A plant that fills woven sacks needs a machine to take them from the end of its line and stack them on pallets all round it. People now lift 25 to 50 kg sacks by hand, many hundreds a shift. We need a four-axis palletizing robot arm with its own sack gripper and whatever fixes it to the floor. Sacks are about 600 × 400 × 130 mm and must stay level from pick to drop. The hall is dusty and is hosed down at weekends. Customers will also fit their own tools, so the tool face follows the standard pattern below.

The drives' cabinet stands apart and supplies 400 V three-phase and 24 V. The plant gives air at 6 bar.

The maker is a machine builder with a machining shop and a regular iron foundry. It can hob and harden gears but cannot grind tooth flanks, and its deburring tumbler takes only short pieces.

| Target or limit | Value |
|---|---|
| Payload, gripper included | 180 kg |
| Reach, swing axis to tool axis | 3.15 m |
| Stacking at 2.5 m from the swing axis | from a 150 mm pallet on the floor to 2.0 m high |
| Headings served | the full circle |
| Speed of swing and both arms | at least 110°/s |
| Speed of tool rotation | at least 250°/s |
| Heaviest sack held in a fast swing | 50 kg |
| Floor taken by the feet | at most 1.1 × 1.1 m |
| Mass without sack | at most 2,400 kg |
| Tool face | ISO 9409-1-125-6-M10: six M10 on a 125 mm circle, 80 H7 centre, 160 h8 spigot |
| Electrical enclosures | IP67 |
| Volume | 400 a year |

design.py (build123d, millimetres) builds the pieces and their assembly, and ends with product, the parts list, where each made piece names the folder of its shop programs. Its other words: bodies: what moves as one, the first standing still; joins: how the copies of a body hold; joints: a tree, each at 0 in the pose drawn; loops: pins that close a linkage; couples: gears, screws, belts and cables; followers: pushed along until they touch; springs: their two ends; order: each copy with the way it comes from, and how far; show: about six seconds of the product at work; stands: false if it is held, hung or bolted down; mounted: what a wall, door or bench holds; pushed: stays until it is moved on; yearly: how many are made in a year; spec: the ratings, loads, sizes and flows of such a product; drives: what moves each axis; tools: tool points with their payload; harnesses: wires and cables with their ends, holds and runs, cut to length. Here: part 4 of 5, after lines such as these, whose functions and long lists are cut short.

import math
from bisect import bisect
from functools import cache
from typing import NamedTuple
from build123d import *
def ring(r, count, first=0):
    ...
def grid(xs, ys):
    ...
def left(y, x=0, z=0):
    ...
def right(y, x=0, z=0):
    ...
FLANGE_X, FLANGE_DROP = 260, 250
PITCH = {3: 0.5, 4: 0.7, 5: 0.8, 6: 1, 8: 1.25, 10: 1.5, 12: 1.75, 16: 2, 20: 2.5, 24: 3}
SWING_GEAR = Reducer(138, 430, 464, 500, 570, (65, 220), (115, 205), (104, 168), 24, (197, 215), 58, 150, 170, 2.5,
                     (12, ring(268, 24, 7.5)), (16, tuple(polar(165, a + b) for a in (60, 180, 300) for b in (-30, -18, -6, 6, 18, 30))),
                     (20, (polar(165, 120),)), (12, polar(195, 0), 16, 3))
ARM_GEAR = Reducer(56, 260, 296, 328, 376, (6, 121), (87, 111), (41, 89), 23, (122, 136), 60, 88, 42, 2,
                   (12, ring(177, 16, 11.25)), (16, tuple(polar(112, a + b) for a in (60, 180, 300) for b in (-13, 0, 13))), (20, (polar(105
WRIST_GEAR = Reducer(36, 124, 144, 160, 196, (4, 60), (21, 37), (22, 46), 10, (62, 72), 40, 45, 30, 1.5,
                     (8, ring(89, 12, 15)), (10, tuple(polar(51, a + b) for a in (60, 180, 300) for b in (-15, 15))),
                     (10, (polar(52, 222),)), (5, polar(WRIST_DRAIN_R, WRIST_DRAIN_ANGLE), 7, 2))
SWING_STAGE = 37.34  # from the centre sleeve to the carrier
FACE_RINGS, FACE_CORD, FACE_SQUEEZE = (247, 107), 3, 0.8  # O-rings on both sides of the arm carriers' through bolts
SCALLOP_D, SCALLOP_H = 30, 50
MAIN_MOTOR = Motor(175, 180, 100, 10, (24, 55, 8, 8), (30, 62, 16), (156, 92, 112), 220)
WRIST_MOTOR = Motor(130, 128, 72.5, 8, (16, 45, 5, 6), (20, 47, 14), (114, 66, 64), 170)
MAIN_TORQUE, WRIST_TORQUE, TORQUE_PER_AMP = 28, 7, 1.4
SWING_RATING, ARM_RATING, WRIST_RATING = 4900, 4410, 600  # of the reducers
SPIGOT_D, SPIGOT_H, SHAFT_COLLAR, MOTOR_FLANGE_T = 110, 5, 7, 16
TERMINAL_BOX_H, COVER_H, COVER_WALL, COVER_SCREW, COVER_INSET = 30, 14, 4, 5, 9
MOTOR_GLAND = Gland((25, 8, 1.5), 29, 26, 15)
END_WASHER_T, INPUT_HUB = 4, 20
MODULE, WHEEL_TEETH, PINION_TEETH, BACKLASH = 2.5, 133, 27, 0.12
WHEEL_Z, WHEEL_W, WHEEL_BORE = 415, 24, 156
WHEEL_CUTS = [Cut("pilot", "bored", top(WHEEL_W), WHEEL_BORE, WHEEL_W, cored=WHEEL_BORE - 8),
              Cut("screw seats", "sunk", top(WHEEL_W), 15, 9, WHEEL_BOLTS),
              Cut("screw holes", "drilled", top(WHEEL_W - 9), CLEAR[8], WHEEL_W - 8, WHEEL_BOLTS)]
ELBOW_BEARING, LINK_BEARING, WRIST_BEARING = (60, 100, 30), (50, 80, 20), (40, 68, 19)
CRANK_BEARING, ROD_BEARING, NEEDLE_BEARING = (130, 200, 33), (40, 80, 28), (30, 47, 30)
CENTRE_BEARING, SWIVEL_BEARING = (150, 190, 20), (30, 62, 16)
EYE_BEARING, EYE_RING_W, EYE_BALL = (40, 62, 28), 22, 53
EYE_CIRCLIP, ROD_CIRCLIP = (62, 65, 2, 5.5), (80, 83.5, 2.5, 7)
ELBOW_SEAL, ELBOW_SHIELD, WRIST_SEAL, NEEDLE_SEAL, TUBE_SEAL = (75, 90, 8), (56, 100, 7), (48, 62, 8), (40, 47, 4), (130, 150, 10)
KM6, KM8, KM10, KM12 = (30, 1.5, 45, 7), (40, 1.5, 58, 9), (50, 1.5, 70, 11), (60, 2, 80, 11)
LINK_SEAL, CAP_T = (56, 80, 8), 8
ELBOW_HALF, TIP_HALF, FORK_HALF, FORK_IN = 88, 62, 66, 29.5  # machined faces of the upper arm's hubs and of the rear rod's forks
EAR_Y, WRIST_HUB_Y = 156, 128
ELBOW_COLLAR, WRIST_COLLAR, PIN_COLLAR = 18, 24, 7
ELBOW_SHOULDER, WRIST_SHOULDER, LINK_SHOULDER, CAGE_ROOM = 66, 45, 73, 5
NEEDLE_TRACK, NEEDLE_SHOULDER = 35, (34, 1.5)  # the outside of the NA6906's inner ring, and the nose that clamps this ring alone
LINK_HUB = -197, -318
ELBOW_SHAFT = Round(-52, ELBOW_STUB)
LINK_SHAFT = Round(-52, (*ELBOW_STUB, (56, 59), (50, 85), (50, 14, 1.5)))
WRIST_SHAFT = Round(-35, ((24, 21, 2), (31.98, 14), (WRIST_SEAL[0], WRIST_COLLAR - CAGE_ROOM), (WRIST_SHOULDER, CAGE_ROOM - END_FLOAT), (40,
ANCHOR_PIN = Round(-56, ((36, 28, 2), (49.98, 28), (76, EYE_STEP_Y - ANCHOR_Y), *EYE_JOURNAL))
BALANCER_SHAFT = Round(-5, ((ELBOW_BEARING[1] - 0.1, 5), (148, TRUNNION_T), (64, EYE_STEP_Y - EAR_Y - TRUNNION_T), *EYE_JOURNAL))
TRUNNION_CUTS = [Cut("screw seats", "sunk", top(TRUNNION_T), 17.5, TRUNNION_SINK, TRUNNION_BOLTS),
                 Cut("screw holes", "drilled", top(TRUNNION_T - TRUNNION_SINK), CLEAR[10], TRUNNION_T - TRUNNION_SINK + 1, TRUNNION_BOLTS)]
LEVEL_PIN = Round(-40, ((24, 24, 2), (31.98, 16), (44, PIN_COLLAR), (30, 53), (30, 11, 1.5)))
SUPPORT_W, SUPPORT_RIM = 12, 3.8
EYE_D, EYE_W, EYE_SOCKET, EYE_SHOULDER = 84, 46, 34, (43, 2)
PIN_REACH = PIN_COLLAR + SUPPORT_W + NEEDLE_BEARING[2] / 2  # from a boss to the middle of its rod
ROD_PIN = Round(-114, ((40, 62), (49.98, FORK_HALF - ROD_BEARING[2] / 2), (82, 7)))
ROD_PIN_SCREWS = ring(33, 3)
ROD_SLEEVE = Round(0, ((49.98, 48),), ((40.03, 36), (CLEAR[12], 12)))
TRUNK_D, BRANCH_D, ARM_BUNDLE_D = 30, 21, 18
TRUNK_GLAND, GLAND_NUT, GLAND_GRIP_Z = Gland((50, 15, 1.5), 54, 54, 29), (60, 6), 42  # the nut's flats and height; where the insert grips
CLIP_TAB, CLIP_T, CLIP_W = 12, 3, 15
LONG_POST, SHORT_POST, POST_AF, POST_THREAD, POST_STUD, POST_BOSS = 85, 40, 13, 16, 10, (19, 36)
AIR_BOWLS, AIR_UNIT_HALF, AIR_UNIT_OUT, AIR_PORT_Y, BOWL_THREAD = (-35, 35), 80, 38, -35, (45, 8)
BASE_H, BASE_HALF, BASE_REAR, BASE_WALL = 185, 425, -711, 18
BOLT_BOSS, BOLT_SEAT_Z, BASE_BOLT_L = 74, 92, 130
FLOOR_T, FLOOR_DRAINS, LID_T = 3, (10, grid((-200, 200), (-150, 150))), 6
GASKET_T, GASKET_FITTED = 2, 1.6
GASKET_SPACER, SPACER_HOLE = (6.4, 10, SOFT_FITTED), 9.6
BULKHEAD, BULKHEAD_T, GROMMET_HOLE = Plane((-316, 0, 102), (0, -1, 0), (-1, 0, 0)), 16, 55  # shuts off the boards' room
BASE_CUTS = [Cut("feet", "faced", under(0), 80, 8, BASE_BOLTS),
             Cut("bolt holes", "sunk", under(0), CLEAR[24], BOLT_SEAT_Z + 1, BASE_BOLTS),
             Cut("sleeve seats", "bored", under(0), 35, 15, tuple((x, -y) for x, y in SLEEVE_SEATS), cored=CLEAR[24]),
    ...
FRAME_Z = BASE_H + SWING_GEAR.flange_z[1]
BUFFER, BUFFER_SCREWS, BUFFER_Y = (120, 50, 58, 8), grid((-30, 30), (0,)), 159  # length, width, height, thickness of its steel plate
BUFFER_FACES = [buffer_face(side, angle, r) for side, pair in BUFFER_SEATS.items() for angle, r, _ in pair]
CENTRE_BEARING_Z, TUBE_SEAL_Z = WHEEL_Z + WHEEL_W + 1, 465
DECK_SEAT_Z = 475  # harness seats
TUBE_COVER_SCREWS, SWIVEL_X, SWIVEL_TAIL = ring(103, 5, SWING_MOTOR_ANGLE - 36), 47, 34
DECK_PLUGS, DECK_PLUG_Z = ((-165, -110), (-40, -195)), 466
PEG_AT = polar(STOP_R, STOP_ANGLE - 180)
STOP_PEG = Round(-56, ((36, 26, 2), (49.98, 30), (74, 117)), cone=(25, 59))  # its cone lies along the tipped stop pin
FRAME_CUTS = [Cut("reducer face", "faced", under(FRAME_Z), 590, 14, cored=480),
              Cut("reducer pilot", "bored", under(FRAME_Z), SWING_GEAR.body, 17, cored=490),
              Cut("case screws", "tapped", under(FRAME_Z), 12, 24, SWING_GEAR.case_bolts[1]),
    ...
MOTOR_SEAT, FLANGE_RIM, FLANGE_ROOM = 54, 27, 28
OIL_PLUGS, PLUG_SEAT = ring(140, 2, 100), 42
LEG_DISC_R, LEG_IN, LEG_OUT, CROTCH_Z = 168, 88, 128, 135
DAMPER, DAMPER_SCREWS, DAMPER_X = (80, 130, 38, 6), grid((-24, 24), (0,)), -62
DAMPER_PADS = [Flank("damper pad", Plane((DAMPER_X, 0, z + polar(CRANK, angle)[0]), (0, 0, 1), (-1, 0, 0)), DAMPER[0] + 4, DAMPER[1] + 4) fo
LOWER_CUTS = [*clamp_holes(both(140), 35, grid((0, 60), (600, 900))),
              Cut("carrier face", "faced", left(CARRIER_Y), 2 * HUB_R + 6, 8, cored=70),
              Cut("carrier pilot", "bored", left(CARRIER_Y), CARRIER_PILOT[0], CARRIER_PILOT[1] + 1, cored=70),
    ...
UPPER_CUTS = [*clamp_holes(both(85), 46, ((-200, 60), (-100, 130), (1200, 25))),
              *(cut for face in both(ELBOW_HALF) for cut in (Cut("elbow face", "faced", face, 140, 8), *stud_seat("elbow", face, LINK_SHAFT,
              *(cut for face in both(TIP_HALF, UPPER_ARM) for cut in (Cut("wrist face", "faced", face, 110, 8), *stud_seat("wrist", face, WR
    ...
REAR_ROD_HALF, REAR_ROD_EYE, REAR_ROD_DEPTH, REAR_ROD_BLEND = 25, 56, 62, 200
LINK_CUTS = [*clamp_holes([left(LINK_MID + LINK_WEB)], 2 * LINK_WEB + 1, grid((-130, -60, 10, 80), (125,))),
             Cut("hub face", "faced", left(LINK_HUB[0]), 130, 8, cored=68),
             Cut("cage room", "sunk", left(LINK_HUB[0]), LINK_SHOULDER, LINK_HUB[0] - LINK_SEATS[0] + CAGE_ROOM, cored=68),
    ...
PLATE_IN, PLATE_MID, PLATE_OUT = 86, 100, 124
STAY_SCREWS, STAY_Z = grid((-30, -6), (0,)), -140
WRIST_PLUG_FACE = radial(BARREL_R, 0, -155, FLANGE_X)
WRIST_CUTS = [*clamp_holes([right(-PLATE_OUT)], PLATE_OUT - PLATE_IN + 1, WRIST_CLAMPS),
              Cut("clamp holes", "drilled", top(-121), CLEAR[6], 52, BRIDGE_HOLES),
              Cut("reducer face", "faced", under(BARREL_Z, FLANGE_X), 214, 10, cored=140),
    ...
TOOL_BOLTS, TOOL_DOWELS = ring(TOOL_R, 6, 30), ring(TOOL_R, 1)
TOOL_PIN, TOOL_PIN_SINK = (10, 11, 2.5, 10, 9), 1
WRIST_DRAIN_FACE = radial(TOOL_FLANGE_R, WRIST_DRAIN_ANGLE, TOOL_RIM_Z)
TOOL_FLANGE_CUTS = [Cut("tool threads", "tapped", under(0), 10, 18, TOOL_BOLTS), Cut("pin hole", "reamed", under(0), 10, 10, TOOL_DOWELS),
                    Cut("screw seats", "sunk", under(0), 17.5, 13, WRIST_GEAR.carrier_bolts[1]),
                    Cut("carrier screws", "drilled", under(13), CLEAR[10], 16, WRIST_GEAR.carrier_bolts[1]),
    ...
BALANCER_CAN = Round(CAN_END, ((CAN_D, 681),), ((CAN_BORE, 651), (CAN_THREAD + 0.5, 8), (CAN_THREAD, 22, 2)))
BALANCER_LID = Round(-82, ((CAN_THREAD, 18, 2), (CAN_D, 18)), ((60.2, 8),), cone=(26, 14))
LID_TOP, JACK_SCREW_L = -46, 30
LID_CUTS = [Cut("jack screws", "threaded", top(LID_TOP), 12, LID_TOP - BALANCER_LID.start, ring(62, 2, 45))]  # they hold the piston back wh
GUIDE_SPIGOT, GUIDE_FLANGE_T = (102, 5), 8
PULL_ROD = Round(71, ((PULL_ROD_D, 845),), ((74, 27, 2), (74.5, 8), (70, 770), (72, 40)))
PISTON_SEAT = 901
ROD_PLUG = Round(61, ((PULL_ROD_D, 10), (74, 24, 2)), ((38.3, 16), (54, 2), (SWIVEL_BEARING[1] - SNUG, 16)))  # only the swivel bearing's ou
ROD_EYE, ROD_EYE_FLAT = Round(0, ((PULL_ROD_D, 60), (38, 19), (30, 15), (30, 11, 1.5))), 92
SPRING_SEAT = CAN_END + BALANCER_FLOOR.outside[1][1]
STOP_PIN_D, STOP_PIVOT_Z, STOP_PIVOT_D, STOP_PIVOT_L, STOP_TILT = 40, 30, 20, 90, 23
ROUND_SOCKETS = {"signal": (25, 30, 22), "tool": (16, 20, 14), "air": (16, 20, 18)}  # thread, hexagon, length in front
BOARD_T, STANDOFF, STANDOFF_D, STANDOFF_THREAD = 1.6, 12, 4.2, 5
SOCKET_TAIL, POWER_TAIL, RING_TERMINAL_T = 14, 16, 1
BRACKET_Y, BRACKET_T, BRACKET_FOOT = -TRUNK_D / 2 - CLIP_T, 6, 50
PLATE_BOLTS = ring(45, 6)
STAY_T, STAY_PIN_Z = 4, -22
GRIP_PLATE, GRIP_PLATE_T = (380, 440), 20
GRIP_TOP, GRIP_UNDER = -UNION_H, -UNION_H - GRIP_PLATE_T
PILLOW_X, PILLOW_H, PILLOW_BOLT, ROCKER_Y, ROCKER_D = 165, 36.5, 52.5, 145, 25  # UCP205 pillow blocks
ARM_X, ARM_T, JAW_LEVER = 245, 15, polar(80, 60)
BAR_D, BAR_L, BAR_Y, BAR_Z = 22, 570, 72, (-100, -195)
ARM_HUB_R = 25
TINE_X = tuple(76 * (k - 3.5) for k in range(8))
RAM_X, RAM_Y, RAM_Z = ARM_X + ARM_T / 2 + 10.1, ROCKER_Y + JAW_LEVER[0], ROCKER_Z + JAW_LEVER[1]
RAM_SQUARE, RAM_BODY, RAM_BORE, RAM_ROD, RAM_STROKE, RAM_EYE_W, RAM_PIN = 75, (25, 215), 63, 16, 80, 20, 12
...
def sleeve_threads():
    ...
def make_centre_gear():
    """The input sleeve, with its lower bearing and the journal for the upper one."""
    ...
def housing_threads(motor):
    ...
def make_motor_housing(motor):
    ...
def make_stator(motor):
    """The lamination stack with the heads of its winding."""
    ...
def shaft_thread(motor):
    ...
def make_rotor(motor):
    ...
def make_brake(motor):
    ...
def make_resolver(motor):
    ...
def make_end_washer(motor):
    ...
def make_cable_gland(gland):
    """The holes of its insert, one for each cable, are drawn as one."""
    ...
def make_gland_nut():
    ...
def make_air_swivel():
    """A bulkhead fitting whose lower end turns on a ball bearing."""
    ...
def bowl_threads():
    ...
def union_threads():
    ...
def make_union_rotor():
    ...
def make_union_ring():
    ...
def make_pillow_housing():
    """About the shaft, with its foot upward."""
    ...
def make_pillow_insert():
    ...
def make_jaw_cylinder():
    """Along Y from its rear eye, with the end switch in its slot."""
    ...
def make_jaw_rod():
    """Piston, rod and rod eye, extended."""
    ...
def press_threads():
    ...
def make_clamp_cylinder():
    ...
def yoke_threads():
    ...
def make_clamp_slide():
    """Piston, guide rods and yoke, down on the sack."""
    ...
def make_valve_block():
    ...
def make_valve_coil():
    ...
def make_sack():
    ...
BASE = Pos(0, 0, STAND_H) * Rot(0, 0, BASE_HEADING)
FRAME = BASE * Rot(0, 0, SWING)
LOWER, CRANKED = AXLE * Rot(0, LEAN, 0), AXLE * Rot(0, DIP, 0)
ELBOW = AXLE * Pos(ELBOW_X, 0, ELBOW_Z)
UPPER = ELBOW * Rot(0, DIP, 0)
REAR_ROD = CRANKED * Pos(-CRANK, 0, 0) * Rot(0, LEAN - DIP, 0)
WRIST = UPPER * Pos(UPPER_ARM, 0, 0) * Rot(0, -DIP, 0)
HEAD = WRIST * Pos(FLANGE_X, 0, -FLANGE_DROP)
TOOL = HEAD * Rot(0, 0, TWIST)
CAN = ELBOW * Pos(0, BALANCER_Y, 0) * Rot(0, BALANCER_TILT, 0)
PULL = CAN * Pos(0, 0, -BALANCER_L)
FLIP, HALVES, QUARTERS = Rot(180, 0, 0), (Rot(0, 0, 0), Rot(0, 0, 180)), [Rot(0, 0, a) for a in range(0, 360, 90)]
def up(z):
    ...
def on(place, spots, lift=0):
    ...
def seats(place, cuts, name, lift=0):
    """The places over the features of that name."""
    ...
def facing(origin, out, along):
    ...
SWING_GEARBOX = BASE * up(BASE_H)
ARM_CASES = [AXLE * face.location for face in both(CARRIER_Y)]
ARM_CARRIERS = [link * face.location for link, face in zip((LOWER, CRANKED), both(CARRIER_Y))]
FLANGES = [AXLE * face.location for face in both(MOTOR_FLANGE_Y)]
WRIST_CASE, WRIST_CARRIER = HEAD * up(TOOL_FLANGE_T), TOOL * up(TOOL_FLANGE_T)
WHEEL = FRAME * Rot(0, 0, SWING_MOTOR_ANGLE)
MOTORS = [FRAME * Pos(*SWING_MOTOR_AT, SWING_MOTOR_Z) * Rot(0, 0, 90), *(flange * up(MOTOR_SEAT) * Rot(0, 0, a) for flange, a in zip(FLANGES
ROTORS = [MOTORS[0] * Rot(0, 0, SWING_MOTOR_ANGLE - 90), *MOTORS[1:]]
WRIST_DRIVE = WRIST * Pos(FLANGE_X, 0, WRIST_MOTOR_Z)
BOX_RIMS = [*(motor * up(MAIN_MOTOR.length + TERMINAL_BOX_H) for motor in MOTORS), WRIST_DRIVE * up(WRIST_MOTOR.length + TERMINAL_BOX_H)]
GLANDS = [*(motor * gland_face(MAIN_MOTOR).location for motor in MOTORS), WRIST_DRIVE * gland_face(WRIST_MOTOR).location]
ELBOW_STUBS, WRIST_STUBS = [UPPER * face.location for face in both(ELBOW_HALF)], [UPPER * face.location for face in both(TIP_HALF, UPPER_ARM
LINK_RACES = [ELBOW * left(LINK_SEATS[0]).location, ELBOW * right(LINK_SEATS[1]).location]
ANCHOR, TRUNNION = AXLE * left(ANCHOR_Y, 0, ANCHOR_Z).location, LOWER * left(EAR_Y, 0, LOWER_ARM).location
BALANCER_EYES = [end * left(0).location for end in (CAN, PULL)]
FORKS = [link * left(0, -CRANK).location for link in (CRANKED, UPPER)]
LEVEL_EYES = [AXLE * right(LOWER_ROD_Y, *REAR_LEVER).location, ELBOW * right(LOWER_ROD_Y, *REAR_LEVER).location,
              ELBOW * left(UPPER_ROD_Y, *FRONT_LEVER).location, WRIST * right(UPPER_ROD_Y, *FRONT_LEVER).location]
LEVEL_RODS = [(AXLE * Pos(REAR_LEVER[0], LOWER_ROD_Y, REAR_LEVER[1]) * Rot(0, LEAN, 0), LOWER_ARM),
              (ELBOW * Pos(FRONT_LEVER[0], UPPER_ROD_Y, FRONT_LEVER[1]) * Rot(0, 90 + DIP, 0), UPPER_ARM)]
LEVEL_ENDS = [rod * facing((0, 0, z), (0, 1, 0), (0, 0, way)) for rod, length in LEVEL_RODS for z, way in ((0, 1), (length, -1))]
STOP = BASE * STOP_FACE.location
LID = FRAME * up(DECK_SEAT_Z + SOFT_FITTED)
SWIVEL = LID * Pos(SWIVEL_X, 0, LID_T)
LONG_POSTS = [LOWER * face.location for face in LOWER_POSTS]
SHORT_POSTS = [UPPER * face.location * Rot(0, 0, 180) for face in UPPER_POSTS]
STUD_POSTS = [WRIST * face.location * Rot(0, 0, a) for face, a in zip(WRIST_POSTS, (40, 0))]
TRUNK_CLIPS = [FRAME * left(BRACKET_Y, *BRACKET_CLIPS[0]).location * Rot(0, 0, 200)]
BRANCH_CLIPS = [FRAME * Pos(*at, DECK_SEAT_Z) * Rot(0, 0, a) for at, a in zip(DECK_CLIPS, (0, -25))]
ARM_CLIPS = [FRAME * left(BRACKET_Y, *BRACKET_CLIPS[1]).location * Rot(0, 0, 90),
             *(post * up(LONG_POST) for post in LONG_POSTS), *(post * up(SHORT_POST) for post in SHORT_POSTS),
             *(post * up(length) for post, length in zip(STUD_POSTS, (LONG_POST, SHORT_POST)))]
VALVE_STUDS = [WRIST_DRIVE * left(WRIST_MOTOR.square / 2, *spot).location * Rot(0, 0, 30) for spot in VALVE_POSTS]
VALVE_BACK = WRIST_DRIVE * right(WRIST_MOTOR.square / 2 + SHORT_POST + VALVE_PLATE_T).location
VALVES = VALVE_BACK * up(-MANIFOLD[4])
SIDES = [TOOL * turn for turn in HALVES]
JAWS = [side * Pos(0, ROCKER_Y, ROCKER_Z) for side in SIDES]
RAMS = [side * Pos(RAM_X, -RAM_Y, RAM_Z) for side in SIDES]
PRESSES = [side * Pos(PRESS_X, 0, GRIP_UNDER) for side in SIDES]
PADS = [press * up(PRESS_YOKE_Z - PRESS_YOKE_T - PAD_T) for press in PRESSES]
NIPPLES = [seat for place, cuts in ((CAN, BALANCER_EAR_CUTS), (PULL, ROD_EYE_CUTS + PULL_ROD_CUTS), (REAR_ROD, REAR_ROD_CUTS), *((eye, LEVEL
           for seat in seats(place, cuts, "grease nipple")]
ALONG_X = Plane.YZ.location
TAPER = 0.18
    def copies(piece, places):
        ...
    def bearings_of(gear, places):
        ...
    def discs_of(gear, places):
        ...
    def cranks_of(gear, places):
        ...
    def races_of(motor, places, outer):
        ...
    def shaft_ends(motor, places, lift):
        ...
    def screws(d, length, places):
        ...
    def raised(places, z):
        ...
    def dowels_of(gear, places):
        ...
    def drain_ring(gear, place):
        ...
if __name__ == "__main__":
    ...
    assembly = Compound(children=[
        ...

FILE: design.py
        STOP * across(-STOP_PIVOT_L / 2, 0, STOP_PIVOT_Z).location * make_dowel(STOP_PIVOT_D, STOP_PIVOT_L),  # Stop pivot-1
        # axis 1
        FRAME * up(BASE_H) * make_reducer_case(SWING_GEAR),  # Swing reducer case-1
        SWING_GEARBOX * make_reducer_carrier(SWING_GEAR),  # Swing reducer carrier-1
        *bearings_of(SWING_GEAR, [SWING_GEARBOX]),  # Swing main bearing
        SWING_GEARBOX * up(SWING_GEAR.case_z[0] + 1) * make_reducer_seal(SWING_GEAR),  # Swing reducer seal-1
        *discs_of(SWING_GEAR, [SWING_GEARBOX]),  # Swing cycloid disc
        *cranks_of(SWING_GEAR, [SWING_GEARBOX]),  # Swing crankshaft
        WHEEL * up(BASE_H) * make_centre_gear(),  # Centre gear-1
        WHEEL * up(CENTRE_BEARING_Z) * make_grooved_race(CENTRE_BEARING, False),  # Centre bearing inner-1
        WHEEL * up(CENTRE_BEARING_Z) * make_grooved_race(CENTRE_BEARING, True),  # Centre bearing outer-1
        *dowels_of(SWING_GEAR, [SWING_GEARBOX]) + dowels_of(ARM_GEAR, ARM_CARRIERS),  # Carrier dowel
        drain_ring(SWING_GEAR, SWING_GEARBOX),  # Swing drain O-ring-1
        SWING_GEARBOX * up(o_ring_z(SWING_GEAR)) * make_o_ring(SWING_GEAR.body - 5, 3),  # Swing O-ring-1
        *screws(16, 70, seats(BASE, BASE_CUTS, "carrier screw seats", -3)),  # Swing carrier screw
        *screws(12, 60, seats(FRAME, FRAME_CUTS, "case screws", SWING_GEAR.flange_z[1] - SWING_GEAR.flange_z[0] - SCALLOP_H)),  # Swing case screw
        WHEEL * up(WHEEL_Z) * make_swing_wheel(),  # Swing wheel-1
        *screws(8, 25, seats(WHEEL * up(WHEEL_Z), WHEEL_CUTS, "screw holes")),  # Wheel screw
        ROTORS[0] * make_swing_pinion(),  # Swing pinion-1
        FRAME * make_frame(),  # Frame-1
        FRAME * up(TUBE_SEAL_Z + TUBE_SEAL[2]) * FLIP * make_seal(TUBE_SEAL),  # Tube seal-1
        FRAME * Pos(*PEG_AT, FRAME_Z) * FLIP * make_stop_peg(),  # Stop peg-1
        *copies(make_buffer(BUFFER, BUFFER_SCREWS), [FRAME * face.location for face in BUFFER_FACES]),  # Buffer
        *screws(8, 20, seats(FRAME, FRAME_CUTS, "buffer threads", BUFFER[3])),  # Buffer screw
        *copies(make_oil_plug(20, 28), on(FRAME, DECK_PLUGS, DECK_PLUG_Z) + [flange * Pos(*at, PLUG_SEAT) for flange, at in zip(FLANGES, OIL_PLUGS[::-1])]),  # Oil plug
        *copies(make_oil_plug(20, 28), [flange * Pos(*at, PLUG_SEAT) for flange, at in zip(FLANGES, OIL_PLUGS)]),  # Drain plug
        # axes 2 and 3
        *copies(make_reducer_case(ARM_GEAR), ARM_CASES),  # Arm reducer case
        *copies(make_reducer_carrier(ARM_GEAR), ARM_CARRIERS),  # Arm reducer carrier
        *bearings_of(ARM_GEAR, ARM_CASES),  # Arm main bearing
        *copies(make_reducer_seal(ARM_GEAR), raised(ARM_CASES, ARM_GEAR.case_z[0] + 1)),  # Arm reducer seal
        *discs_of(ARM_GEAR, ARM_CARRIERS),  # Arm cycloid disc
        *cranks_of(ARM_GEAR, ARM_CARRIERS),  # Arm crankshaft
        *copies(make_input_gear(ARM_GEAR, MAIN_MOTOR), ROTORS[1:]),  # Arm input gear
        *copies(make_o_ring(ARM_GEAR.body - 5, 3), raised(ARM_CASES, o_ring_z(ARM_GEAR))),  # Arm O-ring
        *copies(make_o_ring(FACE_RINGS[0], FACE_CORD), raised(ARM_CARRIERS, FACE_SQUEEZE * FACE_CORD / 2)),  # Outer face O-ring
        *copies(make_o_ring(FACE_RINGS[1], FACE_CORD), raised(ARM_CARRIERS, FACE_SQUEEZE * FACE_CORD / 2)),  # Inner face O-ring
        *screws(16, 140, [p for carrier in ARM_CARRIERS for p in on(carrier, ARM_GEAR.carrier_bolts[1], carrier_end(ARM_GEAR))]),  # Arm carrier screw
        *copies(make_motor_flange(), FLANGES),  # Motor flange
        *screws(12, 70, [p for flange in FLANGES for p in on(flange, ARM_GEAR.case_bolts[1], FLANGE_RIM)]),  # Arm case screw
        # the three main motors
        *copies(make_motor_housing(MAIN_MOTOR), MOTORS),  # Motor housing
        *copies(make_stator(MAIN_MOTOR), MOTORS),  # Motor stator
        *copies(make_rotor(MAIN_MOTOR), ROTORS),  # Motor rotor
        *races_of(MAIN_MOTOR, MOTORS, False),  # Motor bearing inner
        *races_of(MAIN_MOTOR, MOTORS, True),  # Motor bearing outer
        *copies(make_brake(MAIN_MOTOR), MOTORS),  # Motor brake
        *copies(make_resolver(MAIN_MOTOR), MOTORS),  # Motor resolver
        *copies(make_end_washer(MAIN_MOTOR), shaft_ends(MAIN_MOTOR, ROTORS, 0)),  # Shaft washer
        *screws(8, 20, shaft_ends(MAIN_MOTOR, ROTORS, END_WASHER_T)),  # Shaft screw
        *copies(make_o_ring(SPIGOT_D - 3, 2), raised([*MOTORS, WRIST_DRIVE], -SPIGOT_H / 2)),  # Motor O-ring
        *screws(10, 30, [p for motor in MOTORS for p in on(motor, ring(MAIN_MOTOR.bolt_r, 4, 45), MOTOR_FLANGE_T)]),  # Motor screw
        *copies(make_motor_gasket(), BOX_RIMS[:3]),  # Motor gasket
        *copies(make_motor_cover(), raised(BOX_RIMS[:3], GASKET_FITTED)),  # Motor cover
        *screws(COVER_SCREW, 20, [p for motor, rim in zip((*[MAIN_MOTOR] * 3, WRIST_MOTOR), BOX_RIMS)
                                  for p in seats(rim * up(GASKET_FITTED), cover_cuts(motor), "screw holes")]),  # Cover screw
        # arms
        LOWER * make_lower_arm(),  # Lower arm-1
        *copies(make_buffer(DAMPER, DAMPER_SCREWS), [LOWER * flank.face.location for flank in DAMPER_PADS]),  # Arm damper
        *screws(8, 20, seats(LOWER, LOWER_CUTS, "damper threads", DAMPER[3])),  # Damper screw
        CRANKED * make_crank(),  # Crank-1
        CRANKED * left(-LEG_OUT).location * make_grooved_race(CRANK_BEARING, False),  # Crank bearing inner-1
        CRANKED * left(-LEG_OUT).location * make_grooved_race(CRANK_BEARING, True),  # Crank bearing outer-1
        UPPER * make_upper_arm(),  # Upper arm-1
        ELBOW_STUBS[0] * make_elbow_shaft(),  # Elbow shaft-1
        ELBOW_STUBS[1] * make_link_shaft(),  # Link shaft-1
        *copies(make_seal(ELBOW_SEAL), raised(ELBOW_STUBS, ELBOW_COLLAR - ELBOW_SEAL[2] - CAGE_ROOM)),  # Elbow seal
        *copies(make_race(ELBOW_BEARING, False, TAPER), raised(ELBOW_STUBS, ELBOW_COLLAR)),  # Elbow bearing cone
        *copies(make_race(ELBOW_BEARING, True, TAPER), raised(ELBOW_STUBS, ELBOW_COLLAR)),  # Elbow bearing cup
        *copies(make_lock_nut(*KM12), raised(ELBOW_STUBS, ELBOW_COLLAR + ELBOW_BEARING[2])),  # Elbow nut
        ELBOW_STUBS[1] * up(EAR_Y - ELBOW_HALF) * FLIP * make_seal(ELBOW_SHIELD),  # Elbow shield-1
        REAR_ROD * make_rear_rod(),  # Rear rod-1
        *copies(make_race(ROD_BEARING, False), raised(FORKS, -ROD_BEARING[2] / 2)),  # Rod bearing inner
        *copies(make_race(ROD_BEARING, True), raised(FORKS, -ROD_BEARING[2] / 2)),  # Rod bearing outer

        *copies(make_circlip(*ROD_CIRCLIP), raised(FORKS, ROD_BEARING[2] / 2)),  # Rod circlip
        *copies(make_thrust_washer(), [fork * way * up(REAR_ROD_HALF) for fork in FORKS for way in (up(0), FLIP)]),  # Thrust washer
        *copies(make_rod_pin(), raised(FORKS, FORK_HALF)),  # Rod pin
        *screws(6, 16, [p for fork in FORKS for p in on(fork, ROD_PIN_SCREWS, FORK_HALF + end_of(ROD_PIN))]),  # Rod pin screw
        *copies(make_rod_sleeve(), [fork * FLIP * up(ROD_BEARING[2] / 2) for fork in FORKS]),  # Rod sleeve
        *screws(12, 30, [fork * FLIP * up(ROD_BEARING[2] / 2 + end_of(ROD_SLEEVE)) for fork in FORKS]),  # Sleeve screw
        # levelling linkage
        ELBOW * make_link(),  # Link-1
        *copies(make_race(LINK_BEARING, False, TAPER), LINK_RACES),  # Link bearing cone
        *copies(make_race(LINK_BEARING, True, TAPER), LINK_RACES),  # Link bearing cup
        LINK_RACES[1] * up(LINK_BEARING[2]) * make_lock_nut(*KM10),  # Link nut-1
        ELBOW * right(LINK_HUB[1] + CAP_T).location * make_end_cap(LINK_BEARING[1]),  # Link cap-1
        ELBOW * right(LINK_HUB[0]).location * make_seal(LINK_SEAL),  # Link seal-1
        LEVEL_RODS[0][0] * make_lower_level_tube(),  # Lower level tube-1
        LEVEL_RODS[1][0] * make_upper_level_tube(),  # Upper level tube-1
        *copies(make_level_eye(), LEVEL_ENDS),  # Level eye
        *copies(make_level_pin(), raised(LEVEL_EYES, -PIN_REACH)),  # Level pin
        *copies(make_race(NEEDLE_BEARING, False, parted=NEEDLE_TRACK), raised(LEVEL_EYES, -NEEDLE_BEARING[2] / 2)),  # Needle bearing inner
        *copies(make_race(NEEDLE_BEARING, True, parted=NEEDLE_TRACK), raised(LEVEL_EYES, -NEEDLE_BEARING[2] / 2)),  # Needle bearing outer
        *copies(make_support_washer(), [eye * way * up(NEEDLE_BEARING[2] / 2) for eye in LEVEL_EYES for way in (FLIP, up(0))]),  # Support washer
        *copies(make_seal(NEEDLE_SEAL), [eye * way * up(NEEDLE_BEARING[2] / 2 + EYE_SHOULDER[1]) for eye in LEVEL_ENDS for way in (FLIP, up(0))]),  # Needle seal
        *copies(make_lock_nut(*KM6), raised(LEVEL_EYES, NEEDLE_BEARING[2] / 2 + SUPPORT_W)),  # Level nut
        # balancer
        ANCHOR * make_anchor_pin(),  # Anchor pin-1
        TRUNNION * make_balancer_shaft(),  # Balancer shaft-1
        *screws(10, 30, seats(TRUNNION, TRUNNION_CUTS, "screw holes")),  # Balancer shaft screw
        CAN * make_balancer_can(),  # Balancer can-1
        CAN * make_balancer_floor(),  # Balancer floor-1
        CAN * make_guide_ring(),  # Guide ring-1
        CAN * make_balancer_lid(),  # Balancer lid-1
        *copies(make_set_screw(12, JACK_SCREW_L), seats(CAN, LID_CUTS, "jack screws")),  # Jack screw
        CAN * make_balancer_ear(),  # Balancer ear-1
        CAN * make_guide_tube(),  # Guide tube-1
        CAN * make_guide_bush(),  # Guide bush-1
        CAN * up(SPRING_SEAT) * make_outer_spring(),  # Outer spring-1
        CAN * up(SPRING_SEAT + GUIDE_FLANGE_T) * make_inner_spring(),  # Inner spring-1
        *copies(make_spring_guide(), [CAN * up(SPRING_SEAT), PULL * up(PISTON_SEAT) * FLIP]),  # Spring guide
        PULL * make_pull_rod(),  # Pull rod-1
        PULL * make_piston(),  # Piston-1
        PULL * make_piston_bush(),  # Piston bush-1
        PULL * make_rod_plug(),  # Rod plug-1
        PULL * make_rod_eye(),  # Rod eye-1
        PULL * up(end_of(ROD_PLUG) - SWIVEL_BEARING[2]) * make_ring(SWIVEL_BEARING),  # Swivel bearing-1
        PULL * up(end_of(ROD_PLUG)) * make_lock_nut(*KM6),  # Swivel nut-1
        *copies(make_eye_ring(False), BALANCER_EYES),  # Eye bearing inner
        *copies(make_eye_ring(True), BALANCER_EYES),  # Eye bearing outer
        *copies(make_circlip(*EYE_CIRCLIP), raised(BALANCER_EYES, EYE_RING_W / 2)),  # Eye circlip
        *copies(make_lock_nut(*KM8), raised(BALANCER_EYES, EYE_BEARING[2] / 2)),  # Eye nut
        *copies(make_grease_nipple(), NIPPLES),  # Grease nipple
        # wrist
        WRIST * make_wrist_housing(),  # Wrist housing-1
        *copies(make_wrist_shaft(), WRIST_STUBS),  # Wrist shaft
        *copies(make_seal(WRIST_SEAL), raised(WRIST_STUBS, WRIST_COLLAR - WRIST_SEAL[2] - 6)),  # Wrist seal
        *copies(make_race(WRIST_BEARING, False, TAPER), raised(WRIST_STUBS, WRIST_COLLAR)),  # Wrist bearing cone
        *copies(make_race(WRIST_BEARING, True, TAPER), raised(WRIST_STUBS, WRIST_COLLAR)),  # Wrist bearing cup
        *copies(make_lock_nut(*KM8), raised(WRIST_STUBS, WRIST_COLLAR + WRIST_BEARING[2])),  # Wrist nut
        *copies(make_end_cap(WRIST_BEARING[1]), raised(WRIST_STUBS, WRIST_HUB_Y - TIP_HALF - CAP_T)),  # Wrist cap
        *copies(make_taper_plug(10, 8), [WRIST * WRIST_PLUG_FACE.location, TOOL * WRIST_DRAIN_FACE.location]),  # Wrist oil plug
        WRIST_CASE * make_reducer_case(WRIST_GEAR),  # Wrist reducer case-1
        WRIST_CARRIER * make_reducer_carrier(WRIST_GEAR),  # Wrist reducer carrier-1
        *bearings_of(WRIST_GEAR, [WRIST_CASE]),  # Wrist main bearing
        WRIST_CASE * up(WRIST_GEAR.case_z[0] + 1) * make_reducer_seal(WRIST_GEAR),  # Wrist reducer seal-1
        *discs_of(WRIST_GEAR, [WRIST_CARRIER]),  # Wrist cycloid disc
        *cranks_of(WRIST_GEAR, [WRIST_CARRIER]),  # Wrist crankshaft
        WRIST_DRIVE * make_input_gear(WRIST_GEAR, WRIST_MOTOR),  # Wrist input gear-1
        WRIST_CASE * up(o_ring_z(WRIST_GEAR)) * make_o_ring(WRIST_GEAR.body - 5, 3),  # Wrist O-ring-1
        *screws(8, 30, seats(WRIST, WRIST_CUTS, "case screws", WRIST_GEAR.flange_z[1] - WRIST_GEAR.flange_z[0])),  # Wrist case screw
        WRIST_DRIVE * make_motor_housing(WRIST_MOTOR),  # Wrist motor housing-1
        WRIST_DRIVE * make_stator(WRIST_MOTOR),  # Wrist motor stator-1
        WRIST_DRIVE * make_rotor(WRIST_MOTOR),  # Wrist motor rotor-1
        *races_of(WRIST_MOTOR, [WRIST_DRIVE], False),  # Wrist motor bearing inner
        *races_of(WRIST_MOTOR, [WRIST_DRIVE], True),  # Wrist motor bearing outer
        WRIST_DRIVE * make_brake(WRIST_MOTOR),  # Wrist motor brake-1
        WRIST_DRIVE * make_resolver(WRIST_MOTOR),  # Wrist motor resolver-1
        *copies(make_end_washer(WRIST_MOTOR), shaft_ends(WRIST_MOTOR, [WRIST_DRIVE], 0)),  # Wrist shaft washer
        *screws(6, 20, shaft_ends(WRIST_MOTOR, [WRIST_DRIVE], END_WASHER_T)),  # Wrist shaft screw
        *screws(8, 30, on(WRIST_DRIVE, ring(WRIST_MOTOR.bolt_r, 4, 45), MOTOR_FLANGE_T)),  # Wrist motor screw
        BOX_RIMS[3] * make_wrist_motor_gasket(),  # Wrist motor gasket-1
        BOX_RIMS[3] * up(GASKET_FITTED) * make_wrist_motor_cover(),  # Wrist motor cover-1
        *dowels_of(WRIST_GEAR, [WRIST_CARRIER]),  # Wrist dowel
        drain_ring(WRIST_GEAR, WRIST_CARRIER),  # Wrist drain O-ring-1
        TOOL * make_tool_flange(),  # Tool flange-1
        *screws(10, 30, seats(TOOL, TOOL_FLANGE_CUTS, "carrier screws")),  # Tool flange screw
        # what holds the harness
        FRAME * make_cable_bracket(),  # Cable bracket-1
        *screws(6, 16, seats(FRAME, FRAME_CUTS, "bracket screws", BRACKET_T)),  # Bracket screw
        *copies(make_post(LONG_POST), LONG_POSTS),  # Long post
        *copies(make_post(SHORT_POST), SHORT_POSTS),  # Short post
        STUD_POSTS[0] * make_post(LONG_POST),  # Long stud post-1
        *copies(make_post(SHORT_POST), [STUD_POSTS[1], *VALVE_STUDS]),  # Short stud post
        *copies(make_clip(TRUNK_D), TRUNK_CLIPS),  # Trunk clip
        *copies(make_clip(BRANCH_D), BRANCH_CLIPS),  # Branch clip
        *copies(make_clip(ARM_BUNDLE_D), ARM_CLIPS),  # Arm clip
        *screws(6, 10, raised(TRUNK_CLIPS + BRANCH_CLIPS + ARM_CLIPS, CLIP_T)),  # Clip screw
        *copies(make_cable_gland(MOTOR_GLAND), GLANDS),  # Cable gland
        FRAME * up(DECK_SEAT_Z) * make_tube_gasket(),  # Tube gasket-1
        LID * make_tube_cover(),  # Tube cover-1
        *copies(make_button_screw(20), on(LID, TUBE_COVER_SCREWS, LID_T)),  # Tube cover screw
        LID * up(LID_T) * Rot(0, 0, 30) * make_cable_gland(TRUNK_GLAND),  # Trunk gland-1
        LID * FLIP * Rot(0, 0, 30) * make_gland_nut(),  # Trunk gland nut-1
        SWIVEL * make_air_swivel(),  # Air swivel-1
        # gripper
        TOOL * make_union_rotor(),  # Union rotor-1
        HEAD * make_union_ring(),  # Union ring-1
        *copies(make_diamond_pin(*TOOL_PIN), [TOOL * facing((*spot, TOOL_PIN_SINK), (0, 0, -1), (*spot, 0)) for spot in TOOL_DOWELS]),  # Tool dowel
        *screws(10, 35, on(TOOL * FLIP, TOOL_BOLTS, 20)),  # Union screw
        WRIST * right(PLATE_OUT + STAY_T, FLANGE_X, STAY_Z).location * make_torque_stay(),  # Torque stay-1
        *screws(6, 14, seats(WRIST, WRIST_CUTS, "stay screws", STAY_T)),  # Stay screw
        TOOL * up(GRIP_TOP) * make_gripper_plate(),  # Gripper plate-1
        *screws(10, 35, on(TOOL * up(GRIP_UNDER) * FLIP, PLATE_BOLTS)),  # Gripper screw
        *copies(make_pillow_housing(), [jaw * Pos(x, 0, 0) for jaw in JAWS for x in (-PILLOW_X, PILLOW_X)]),  # Pillow housing
        *copies(make_pillow_insert(), [jaw * Pos(x, 0, 0) for jaw in JAWS for x in (-PILLOW_X, PILLOW_X)]),  # Pillow insert
        *screws(10, 30, [p for jaw in JAWS for p in on(jaw * up(PILLOW_H - 15) * FLIP, grid((-PILLOW_X, PILLOW_X), (-PILLOW_BOLT, PILLOW_BOLT)))]),  # Pillow screw
        *copies(make_rocker_shaft(), [jaw * Rot(0, 90, 0) for jaw in JAWS]),  # Rocker shaft
        *copies(make_lever_arm(), [jaw * ALONG_X * up(ARM_X) for jaw in JAWS]),  # Lever arm
        *copies(make_plain_arm(), [jaw * ALONG_X * up(-ARM_X) for jaw in JAWS]),  # Plain arm
        *copies(make_ring((3.6, 6, 2 * ARM_HUB_R)), [jaw * left(-ARM_HUB_R, x).location for jaw in JAWS for x in (ARM_X, -ARM_X)]),  # Spring pin
        *copies(make_tine_bar(), [jaw * Pos(0, BAR_Y, z) for jaw in JAWS for z in BAR_Z]),  # Tine bar
        *copies(make_tine(), [jaw * Pos(x, 0, 0) for jaw in JAWS for x in TINE_X]),  # Tine
        *copies(make_cylinder_block(), [side * Pos(0, -RAM_Y, GRIP_TOP) for side in SIDES]),  # Cylinder block
        *screws(10, 45, seats(TOOL * up(GRIP_TOP), GRIP_PLATE_CUTS, "cylinder blocks", RAM_BLOCK[3])),  # Block screw
        *copies(make_jaw_cylinder(), RAMS),  # Jaw cylinder
        *copies(make_jaw_rod(), RAMS),  # Jaw rod
        *copies(make_shoulder_screw(), [side * across(RAM_BLOCK[1], y, RAM_Z).location for side in SIDES for y in (-RAM_Y, RAM_Y)]),  # Shoulder screw
        *copies(make_clamp_cylinder(), PRESSES),  # Clamp cylinder
        *copies(make_clamp_slide(), PRESSES),  # Clamp slide
        *screws(6, 30, [p for press in PRESSES for p in on(press, PRESS_SCREWS, GRIP_PLATE_T)]),  # Clamp screw
        *copies(make_clamp_pad(), PADS),  # Clamp pad
        *copies(make_button_screw(12), [p for place in PADS for p in on(place * FLIP, PAD_SCREWS)]),  # Pad screw
        *copies(make_side_plate(), raised(SIDES, GRIP_UNDER)),  # Side plate
        *screws(6, 16, [side * Pos(x, y, GRIP_UNDER - SIDE_T) * FLIP for side in SIDES for x, y in SIDE_SCREWS]),  # Side screw
        VALVE_BACK * make_valve_plate(),  # Valve plate-1
        *screws(6, 16, raised(VALVE_STUDS, SHORT_POST + VALVE_PLATE_T)),  # Valve plate screw
        VALVES * make_valve_block(),  # Valve block-1
        *copies(make_valve_coil(), on(VALVES, grid(VALVE_X, (MANIFOLD[3] + VALVE[1],)))),  # Valve coil
        *screws(4, 40, [p * FLIP for p in on(VALVES, VALVE_SCREWS)]),  # Valve screw
        TOOL * up(SACK_Z) * make_sack(),  # Sack-1
    ])


# ================================================================ product
WHITE, STAND_PAINT = "#efeeea paint", "#d9d8d2 paint"
IRON, S235, S355, ALLOY, STAINLESS, ALUMINIUM = "ductile iron", "mild steel S235", "structural steel S355", "alloy steel 42CrMo4", "stainless steel 304", "aluminium 6061-T6"
SWING_RATIO = SWING_STAGE * WHEEL_TEETH / PINION_TEETH
ARM_RATIO, WRIST_RATIO = (1 + gear.pins * (2 * gear.crank_r - gear.sun) / gear.sun for gear in (ARM_GEAR, WRIST_GEAR))


def point(place, x=0, y=0, z=0):
    return [round(v, 3) for v in (place * Pos(x, y, z)).position]


def way(place, x=0, y=0, z=0):
    return [round(v, 6) for v in ((place * Pos(x, y, z)).position - place.position).normalized()]


def some(name, first, last=None):
    return [f"{name}-{k}" for k in range(first, (last or first) + 1)]


def nth(name, count, k):
    """The k-th set of so many copies."""
    return some(name, count * (k - 1) + 1, count * k)


def made(material, finish, *names):
    return {name: {"folder": name.lower().replace(" ", "_"), "material": material, "finish": finish} for name in names}


def screwed(material, finish, shapes):
    """Turned pieces with the threads that they carry."""
    pieces = made(material, finish, *shapes)
    for name, shape in shapes.items():
        pieces[name]["threads"] = [thread(male, step[0], step[2], z, z + step[1]) for male, steps in ((True, shape.outside), (False, shape.inside))
                                   for k, step in enumerate(steps) if len(step) == 3 for z in [shape.start + sum(s[1] for s in steps[:k])]]
    return pieces


def thread(male, d, pitch, z0, z1):
    return {"male": male, "d": d, "pitch": pitch, "from": [0, 0, z0], "to": [0, 0, z1]}


def tapped(cuts, least=0):
    return [{"male": False, "d": cut.d, "pitch": cut.pitch or PITCH[cut.d], "from": point(cut.face.location, *spot), "to": point(cut.face.location, *spot, -cut.depth)}
            for cut in cuts if cut.kind in ("tapped", "threaded") and cut.d >= least for spot in cut.spots]


def bought(name, grams, finish="steel", material="steel", threads=None):
    return {"bought": name, "grams": grams, "finish": finish, "material": material, **({"threads": threads} if threads else {})}


def bearing(piece, name, grams, rings=("inner", "outer"), inner=0.6):
    return {f"{piece} {which}": bought(name, round(grams * share)) for which, share in zip(rings, (inner, 1 - inner))}


def seal(size, grams):
    return bought("shaft seal NBR {}x{}x{}".format(*size), grams, "black rubber", "rubber NBR")


def lock_nut(name, size, grams):
    return bought(f"lock nut {name} M{size[0]}x{size[1]}", grams, threads=[thread(False, *size[:2], 0, size[3])])


def reducer(prefix, name, gear, kg):
    shares = {"reducer case": 0.31, "reducer carrier": 0.39, "main bearing": 0.035, "cycloid disc": 0.07, "crankshaft": 0.025}
    pieces = {f"{prefix} {part}": bought(name, round(1000 * kg * share), WHITE if "reducer" in part else "steel") for part, share in shares.items()}
    if gear is not ARM_GEAR:
        pieces[f"{prefix} reducer carrier"]["threads"] = tapped(carrier_threads(gear))
    return {**pieces, f"{prefix} reducer seal": bought(name, 4 * kg, "black rubber", "rubber NBR")}


def servo(prefix, name, motor, kg):
    return {f"{prefix} housing": bought(name, 220 * kg, WHITE, "aluminium", tapped(housing_threads(motor))), f"{prefix} stator": bought(name, 410 * kg, "copper"),
            f"{prefix} rotor": bought(name, 250 * kg, threads=tapped(shaft_thread(motor))), f"{prefix} brake": bought(name, 90 * kg, "blackened steel"),
            f"{prefix} resolver": bought(name, 200, "brass"), **bearing(f"{prefix} bearing", name, 9 * kg)}


def panel_socket(piece, name, kind, grams):
    d = ROUND_SOCKETS[kind][0]
    return {piece: bought(name, grams, "nickel", "brass", [thread(True, d, 1.5, 0, -SOCKET_TAIL)]),
            f"{piece} nut": bought(f"panel nut M{d}x1.5", round(0.4 * d), "nickel", "brass", [thread(False, d, 1.5, 0, 5)])}


def post(length):
    return bought(f"hexagon spacer M6x{length} male-female", length, "zinc steel", threads=[thread(True, 6, 1, 0, -POST_STUD), thread(False, 6, 1, length, length - POST_THREAD)])


SWING_UNIT = f"hollow cycloidal reducer of the RV-500C class, {SWING_STAGE}:1, {SWING_RATING} N m"
ARM_UNIT = f"cycloidal reducer of the RV-450E class, {ARM_RATIO:.1f}:1, {ARM_RATING} N m"
WRIST_UNIT = f"cycloidal reducer of the RV-60N class, {WRIST_RATIO:.0f}:1, {WRIST_RATING} N m"
UNION, AIR_SET = "rotary feed-through for a 125 bolt circle, 4 air ways and 4 slip rings 24 V 2 A", "filter regulator and oiler G3/8, 10 bar"
VALVE_SET = "manifold with a non-return inlet, two spring-return 5/2 solenoid valves 24 V 3 W and two switch inputs"
PILLOW, RAM, PRESS = "pillow block bearing UCP205", f"air cylinder {RAM_BORE}x{RAM_STROKE} with eyes and end switch", "guided air cylinder 32x75"
# Screws of the reducers, the swing stop and the balancer shaft are of class 12.9. Screws, stub shafts and lock nuts are set with thread locker, which is not listed as a join
CAP_SCREWS = {"M3x6": ["Board screw"], "M4x8": ["Socket screw", "Battery screw"], "M4x14": ["Guard screw"], "M4x40": ["Valve screw"], "M5x20": ["Cover screw"],
              "M6x10": ["Clip screw", "Earth screw"], "M6x12": ["Air unit screw", "Floor screw", "Tray screw"], "M6x14": ["Stay screw"],
              "M6x16": ["Rod pin screw", "Bracket screw", "Valve plate screw", "Side screw"],
              "M6x20": ["Wrist shaft screw"], "M6x30": ["Clamp screw"], "M8x20": ["Shaft screw", "Buffer screw", "Damper screw"], "M8x25": ["Wheel screw"],
              "M8x30": ["Wrist case screw", "Wrist motor screw"], "M10x30": ["Motor screw", "Tool flange screw", "Pillow screw", "Balancer shaft screw"],
              "M10x35": ["Union screw", "Gripper screw"], "M10x45": ["Block screw"], "M12x30": ["Sleeve screw"], "M12x35": ["Stop screw"], "M12x60": ["Swing case screw"],
              "M12x70": ["Arm case screw"], "M16x70": ["Swing carrier screw"], "M16x140": ["Arm carrier screw"]}
CLIP_SIZES = ("Trunk clip", TRUNK_D, TRUNK_CLIPS), ("Branch clip", BRANCH_D, BRANCH_CLIPS), ("Arm clip", ARM_BUNDLE_D, ARM_CLIPS)
CLIPS = [(f"{name}-{k}", d, place) for name, d, places in CLIP_SIZES for k, place in enumerate(places, 1)]
PAINTED_OVER = "Arm case screw", "Swing case screw", "Motor screw", "Wrist case screw", "Wrist motor screw", "Balancer shaft screw", "Stop screw"

PIECES = {
    **made(S235, STAND_PAINT, "Stand foot", "Service leg", "Stand leg", "Stand rail", "Gusset", "Stand top"),
    **made(IRON, WHITE, "Base", "Motor flange", "Lower arm", "Crank", "Rear rod"),
    **{name: {**made(IRON, WHITE, name)[name], "threads": tapped(cuts, 20)}
       for name, cuts in (("Frame", FRAME_CUTS), ("Upper arm", UPPER_CUTS), ("Link", LINK_CUTS), ("Wrist housing", WRIST_CUTS))},
    **made("aluminium A356", WHITE, "Motor cover", "Wrist motor cover"),
    **made(S235, WHITE, "Floor plate", "Hatch cover", "Tube cover", "Connector panel", "Cable bracket", "Torque stay", "Valve plate"),
    **made(S235, "zinc steel", "Board tray"),  # earths the resolvers' screens
    **made(S355, WHITE, "Level eye", "Lower level tube", "Upper level tube", "Balancer floor", "Balancer ear", "Stop block"),
    **made(S355, "blackened steel", "Cable tube", "Guide tube", "Piston"),
    **screwed(S355, WHITE, {"Balancer can": BALANCER_CAN, "Balancer lid": BALANCER_LID, "Pull rod": PULL_ROD}),
    **screwed(ALLOY, WHITE, {"Rod plug": ROD_PLUG, "Rod eye": ROD_EYE, "Stop peg": STOP_PEG, "Balancer shaft": BALANCER_SHAFT, "Link shaft": LINK_SHAFT,
                             "Anchor pin": ANCHOR_PIN, "Level pin": LEVEL_PIN}),
    **screwed(ALLOY, "blackened steel", {"Wrist shaft": WRIST_SHAFT, "Elbow shaft": ELBOW_SHAFT}),
    **made(ALLOY, WHITE, "Rod pin", "Stop pin"),
    **made("steel C45", "blackened steel", "Guide sleeve", "Rod sleeve", "Support washer", "Tool flange"),
    **made("case-hardening steel 16MnCr5", "steel", "Swing pinion", "Swing wheel"),  # bores and faces are ground after hardening; the flanks stay as finish-hobbed
    **made("phosphor bronze", "bronze", "Guide ring", "Guide bush", "Piston bush"), **made("acetal (POM)", "white plastic", "Thrust washer", "Spring guide"),
    **made("spring steel", "blackened steel", "Outer spring", "Inner spring"), **made("rubber NBR", "black rubber", "Motor gasket", "Wrist motor gasket"),
    **made("rubber NBR", "black rubber", "Hatch gasket", "Panel gasket", "Tube gasket"),
    **made("FR4", "green", "Measurement board", "Brake board"),
    **made(ALUMINIUM, "aluminium", "Gripper plate", "Cylinder block", "Button guard"),
    **made(STAINLESS, "stainless steel", "Rocker shaft", "Lever arm", "Plain arm", "Tine bar", "Tine", "Clamp pad", "Side plate"),
    **reducer("Swing", SWING_UNIT, SWING_GEAR, 154), "Centre gear": bought(SWING_UNIT, 3800, threads=tapped(sleeve_threads())),
    **reducer("Arm", ARM_UNIT, ARM_GEAR, 66), "Arm input gear": bought(ARM_UNIT, 400),
    **reducer("Wrist", WRIST_UNIT, WRIST_GEAR, 9), "Wrist input gear": bought(WRIST_UNIT, 150),
    **servo("Motor", f"AC servo motor 400 V 5.5 kW, {MAIN_TORQUE} N m (for 2 s up to 3600 rpm), to 4500 rpm, with PTC thermistor, 24 V brake and resolver", MAIN_MOTOR, 27),
    **servo("Wrist motor", f"AC servo motor 400 V 1.5 kW, {WRIST_TORQUE} N m, to 4500 rpm, with PTC thermistor, 24 V brake and resolver", WRIST_MOTOR, 11),
    **bearing("Crank bearing", "ball bearing 6026-2RS C3", 3200), **bearing("Centre bearing", "ball bearing 61830 C3", 1200),
    **bearing("Rod bearing", "sealed spherical roller bearing BS2-2208-2RS with grease groove", 570),
    "Rod circlip": bought("circlip DIN 472 80x2.5", 22, "blackened steel"), "Eye circlip": bought("circlip DIN 472 62x2", 11, "blackened steel"),
    "Grease nipple": bought("grease nipple DIN 71412 A M6", 3, "zinc steel", threads=[thread(True, 6, 1, 0, -5)]),
    **bearing("Needle bearing", "needle bearing NA6906", 210, inner=0.28), **bearing("Eye bearing", "spherical plain bearing GE40ES-2RS", 320),
    **bearing("Elbow bearing", "tapered roller bearing 33112", 920, ("cone", "cup")), **bearing("Link bearing", "tapered roller bearing 32010", 380, ("cone", "cup")),
    **bearing("Wrist bearing", "tapered roller bearing 32008", 280, ("cone", "cup")), "Swivel bearing": bought("angular-contact ball bearing 7206", 200),
    "Tube seal": seal(TUBE_SEAL, 110), "Elbow seal": seal(ELBOW_SEAL, 40), "Elbow shield": {**seal(ELBOW_SHIELD, 50), "finish": "white plastic"},

    "Wrist seal": seal(WRIST_SEAL, 18), "Link seal": seal(LINK_SEAL, 35), "Needle seal": seal(NEEDLE_SEAL, 4),
    "Link cap": bought("sealing cap 80x8", 40, WHITE), "Wrist cap": bought("sealing cap 68x8", 30, WHITE),
    "Elbow nut": lock_nut("KM12", KM12, 170), "Link nut": lock_nut("KM10", KM10, 150), "Eye nut": {**lock_nut("KM8", KM8, 85), "finish": WHITE}, "Wrist nut": lock_nut("KM8", KM8, 85),
    "Level nut": lock_nut("KM6", KM6, 45), "Swivel nut": lock_nut("KM6", KM6, 45),
    **{f"{name} O-ring": {"bought": f"ORING {gear.body - 5}x3"} for name, gear in (("Swing", SWING_GEAR), ("Arm", ARM_GEAR), ("Wrist", WRIST_GEAR))},
    **{f"{name} drain O-ring": {"bought": "ORING {}x{}".format(*gear.drain[2:])} for name, gear in (("Swing", SWING_GEAR), ("Wrist", WRIST_GEAR))},
    "Motor O-ring": {"bought": f"ORING {SPIGOT_D - 3}x2"},
    **{f"{name} O-ring": {"bought": f"ORING {bore}x3"} for name, bore in zip(("Outer face", "Inner face", "Tube"), (*FACE_RINGS, SWING_GEAR.bore - 5))},
    **{name: {"bought": f"ISO4762 {size}", **({"finish": WHITE} if name in PAINTED_OVER else {})} for size, names in CAP_SCREWS.items() for name in names},
    "Hatch screw": {"bought": "ISO7380 M6x20"}, "Tube cover screw": {"bought": "ISO7380 M6x20"}, "Panel screw": {"bought": "ISO7380 M6x16"}, "Pad screw": {"bought": "ISO7380 M6x12"},
    "Base bolt": bought(f"socket head cap screw ISO 4762 M24x{BASE_BOLT_L} 10.9", 580, "blackened steel", threads=[thread(True, 24, 3, 60 - BASE_BOLT_L, -BASE_BOLT_L)]),
    "Jack screw": {"bought": f"ISO4026 M12x{JACK_SCREW_L}"}, "Base washer": {"bought": "ISO7089 M24"},
    "Standoff": bought(f"blind self-clinching standoff M3x{STANDOFF}", 1, threads=[thread(False, 3, 0.5, STANDOFF, STANDOFF - STANDOFF_THREAD)]),
    "Gasket spacer": bought("spacer sleeve {}x{}x{}".format(*GASKET_SPACER), 1.5, "zinc steel"),
    "Grommet": bought(f"split EMC multi-cable compression grommet IP67 for a {GROMMET_HOLE} hole", 140, "black rubber", "rubber NBR"),
    "Breather drain": bought("breather and drain plug M12x1.5 IP67 with O-ring", 14, "nickel", "brass", [thread(True, 12, 1.5, 0, -8.4)]),
    "Button boot": bought("self-adhesive silicone button cap 16", 1, "black rubber", "silicone"),
    "Stop pivot": bought("hardened dowel pin ISO 8734 20x90", 220), "Carrier dowel": bought("hardened and ground diamond dowel pin DIN 6321 C 20x15", 38),
    "Wrist dowel": bought("hardened and ground diamond dowel pin DIN 6321 C 10x10", 6),
    "Tool dowel": bought("hardened and ground diamond dowel pin, straight, 10x20", 10), "Spring pin": bought("spring pin ISO 8752 6x50", 7),
    "Shoulder screw": bought("shoulder screw ISO 7379 12x20 M10", 42, "blackened steel", threads=[thread(True, 10, 1.5, 0, -16)]),
    "Shaft washer": bought("shaft end washer 9x36x4", 30), "Wrist shaft washer": bought("shaft end washer 6.6x24x4", 13),
    "Floor anchor": bought("bonded floor anchor M20 with nut and washer", 260, "zinc steel"),
    "Oil plug": bought("oil plug M20x1.5 with seal", 70, WHITE, threads=[thread(True, 20, 1.5, 0, -14)]),
    "Drain plug": bought("magnetic oil plug M20x1.5 with seal", 70, "blackened steel", threads=[thread(True, 20, 1.5, 0, -14)]),
    "Wrist oil plug": bought("taper plug DIN 906 M10x1", 4, "blackened steel", threads=[thread(True, 10, 1, -0.5, -8.5)]),
    "Swing drain plug": bought("magnetic taper plug DIN 906 M16x1.5", 12, "blackened steel", threads=[thread(True, 16, 1.5, -0.5, -10.5)]),
    **{name: bought(f"EMC cable gland M{d}x{pitch} IP68 with O-ring, screen brush and {insert} sealing insert", grams, "nickel", "brass", [thread(True, d, pitch, 0, -length)])
       for name, (d, length, pitch), insert, grams in (("Cable gland", MOTOR_GLAND.thread, "ten-hole", 60), ("Trunk gland", TRUNK_GLAND.thread, "slit multi-hole", 330))},
    "Trunk gland nut": bought("toothed EMC lock nut M50x1.5", 55, "nickel", "brass", [thread(False, *TRUNK_GLAND.thread[::2], 0, GLAND_NUT[1])]),
    "Air swivel": bought("rotary bulkhead push-in air fitting 8 mm with ball bearing and gasket", 60, "nickel", "brass", [thread(True, ROUND_SOCKETS["air"][0], 1.5, 0, -SOCKET_TAIL)]),
    **{name: bought("polyurethane block buffer {}x{}x{}, 90 Shore A, on a steel plate".format(*size), grams, "#dcd8cc rubber", "TPU")
       for name, size, grams in (("Buffer", BUFFER, 680), ("Arm damper", DAMPER, 850))},
    "Long post": post(LONG_POST), "Short post": post(SHORT_POST), "Long stud post": post(LONG_POST), "Short stud post": post(SHORT_POST),
    **{name: bought(f"lined cable clip DIN 3016, {d} mm", d, "zinc steel") for name, d, _ in CLIP_SIZES},
    # The sockets' own gaskets are drawn as part of their flanges
    "Power socket": bought("modular heavy-duty panel socket 16B with gasket, 500 V, 12 poles 40 A, 8 poles 16 A and earth", 340, "grey paint", "aluminium"),
    **panel_socket("Signal socket", "M23 panel socket IP67 with gasket, 12 poles", "signal", 60), **panel_socket("Tool socket", "M12 panel socket IP67 with gasket, 8 poles", "tool", 25),
    **panel_socket("Air inlet", "bulkhead push-in air fitting 8 mm with gasket", "air", 45),
    "Brake button": bought("tactile push button 12x12, 24 V 50 mA", 3, "black plastic", "PA6"),
    "Battery": bought("lithium battery pack 7.2 V 2.6 Ah with fuse and lead", 90, "blue plastic", "ABS"),
    "Air unit": bought(AIR_SET, 800, "black paint", "aluminium", tapped(bowl_threads())),
    "Air bowl": bought(AIR_SET, 120, "#a89468 plastic", "PC", [thread(True, BOWL_THREAD[0], 1.5, 0, -BOWL_THREAD[1])]),
    "Union rotor": bought(UNION, 5200, "dark grey paint", "aluminium", tapped(union_threads())), "Union ring": bought(UNION, 2900, "black paint", "aluminium"),
    "Pillow housing": bought(PILLOW, 600, "dark grey paint", "cast iron"), "Pillow insert": bought(PILLOW, 200),
    "Jaw cylinder": bought(RAM, 1750, "aluminium", "aluminium"), "Jaw rod": bought(RAM, 600, "chrome"),
    "Clamp cylinder": bought(PRESS, 1200, "aluminium", "aluminium", tapped(press_threads())), "Clamp slide": bought(PRESS, 750, "chrome", threads=tapped(yoke_threads())),
    "Valve block": bought(VALVE_SET, 1100, "white plastic", "aluminium"), "Valve coil": bought(VALVE_SET, 110, "black plastic", "PA6"),
    "Sack": {**bought("filled woven sack 25 kg", 25000, "#e6e3e6 fabric", "fabric"), "prop": True},
}


def first(*names):
    return [f"{name}-1" for name in names]


def each(k, *names):
    return [f"{name}-{k}" for name in names]


def gear_train(prefix, k=1):
    return [f"{prefix} reducer carrier-{k}", *nth(f"{prefix} cycloid disc", 2, k), *nth(f"{prefix} crankshaft", 3, k)]


def gear_case(prefix, k=1):
    return [f"{prefix} reducer case-{k}", f"{prefix} reducer seal-{k}", *nth(f"{prefix} main bearing", 2, k)]


def arm_dowels(k):
    return some("Carrier dowel", k + 1)


def face_rings(k):
    return each(k, "Outer face O-ring", "Inner face O-ring")


def motor_shell(prefix, k=1):
    return [*(f"{prefix} {part}-{k}" for part in ("housing", "stator", "brake", "resolver")), *nth(f"{prefix} bearing outer", 2, k)]


def motor_core(prefix, k=1):
    return [f"{prefix} rotor-{k}", *nth(f"{prefix} bearing inner", 2, k)]


def level_pivot(k):
    return [*each(k, "Level pin", "Needle bearing inner", "Level nut"), *nth("Support washer", 2, k)]


def fork_pivot(k):
    return [*each(k, "Rod pin", "Rod bearing inner", "Rod sleeve", "Sleeve screw"), *nth("Rod pin screw", 3, k)]


def clips(low, high):
    return [copy for k in range(low, high + 1) for copy in (CLIPS[k - 1][0], f"Clip screw-{k}")]


PAIR, FOUR = (1, 2), (1, 2, 3, 4)
STAND_LEGS = ["Service leg-1", *some("Stand leg", 1, 3)]
LEVEL_TUBES, INPUT_GEARS = first("Lower level tube", "Upper level tube"), ["Swing pinion-1", *some("Arm input gear", 1, 2)]
ELBOW_SHAFTS = first("Elbow shaft", "Link shaft")

BODIES = {
    "base": first("Base", "Stand top"),
    "stop pin": ["Stop pin-1"],
    "frame": [*first("Frame", "Swing O-ring", "Centre bearing outer", "Tube seal", "Stop peg", "Anchor pin", "Cable bracket"), *gear_case("Swing"), *some("Swing case screw", 1, 24),
              *some("Buffer", 1, 4), *some("Buffer screw", 1, 8), *some("Gasket spacer", 19, 23), *some("Tube cover screw", 1, 5),
              *first("Tube gasket", "Tube cover", "Trunk gland", "Trunk gland nut", "Air swivel"),
              *some("Oil plug", 1, 4), *some("Arm case screw", 1, 32), *(c for k in PAIR for c in gear_case("Arm", k) + each(k, "Arm O-ring", "Motor flange", "Drain plug", "Bracket screw")),
              *(c for k in (1, 2, 3) for c in motor_shell("Motor", k) + each(k, "Motor O-ring", "Motor gasket", "Motor cover", "Cable gland")), *some("Motor screw", 1, 12), *some("Cover screw", 1, 12),
              *level_pivot(1), *each(2, "Eye bearing inner", "Eye nut"), *clips(1, 4)],
    "centre gear": [*first("Centre gear", "Swing wheel", "Centre bearing inner"), *some("Wheel screw", 1, 6)],
    **{f"rotor {k}": [*motor_core("Motor", k), gear, *each(k, "Shaft washer", "Shaft screw")] for k, gear in enumerate(INPUT_GEARS, 1)},
    "lower arm": [*first("Lower arm", "Crank bearing outer", "Elbow shield", "Balancer shaft", "Eye bearing inner", "Eye nut"), *some("Balancer shaft screw", 1, 8),
                  *gear_train("Arm"), *face_rings(1), *arm_dowels(1), *nth("Arm carrier screw", 9, 1), *clips(5, 6),
                  *(c for k in PAIR for c in each(k, "Elbow seal", "Elbow bearing cup", "Long post", "Arm damper") + nth("Damper screw", 2, k))],
    "crank": [*first("Crank", "Crank bearing inner"), *gear_train("Arm", 2), *face_rings(2), *arm_dowels(2), *nth("Arm carrier screw", 9, 2), *fork_pivot(1)],
    "upper arm": [*first("Upper arm", "Link nut"), *ELBOW_SHAFTS, *fork_pivot(2), *clips(7, 8), *some("Short post", 1, 2),
                  *(c for k in PAIR for c in each(k, "Elbow bearing cone", "Elbow nut", "Link bearing cone", "Wrist shaft", "Wrist bearing cone", "Wrist nut"))],
    "rear rod": ["Rear rod-1", *some("Rod bearing outer", 1, 2), *some("Rod circlip", 1, 2), *some("Thrust washer", 1, 4), *some("Grease nipple", 4, 5)],
    "link": [*first("Link", "Link cap", "Link seal"), *some("Link bearing cup", 1, 2), *level_pivot(2), *level_pivot(3)],
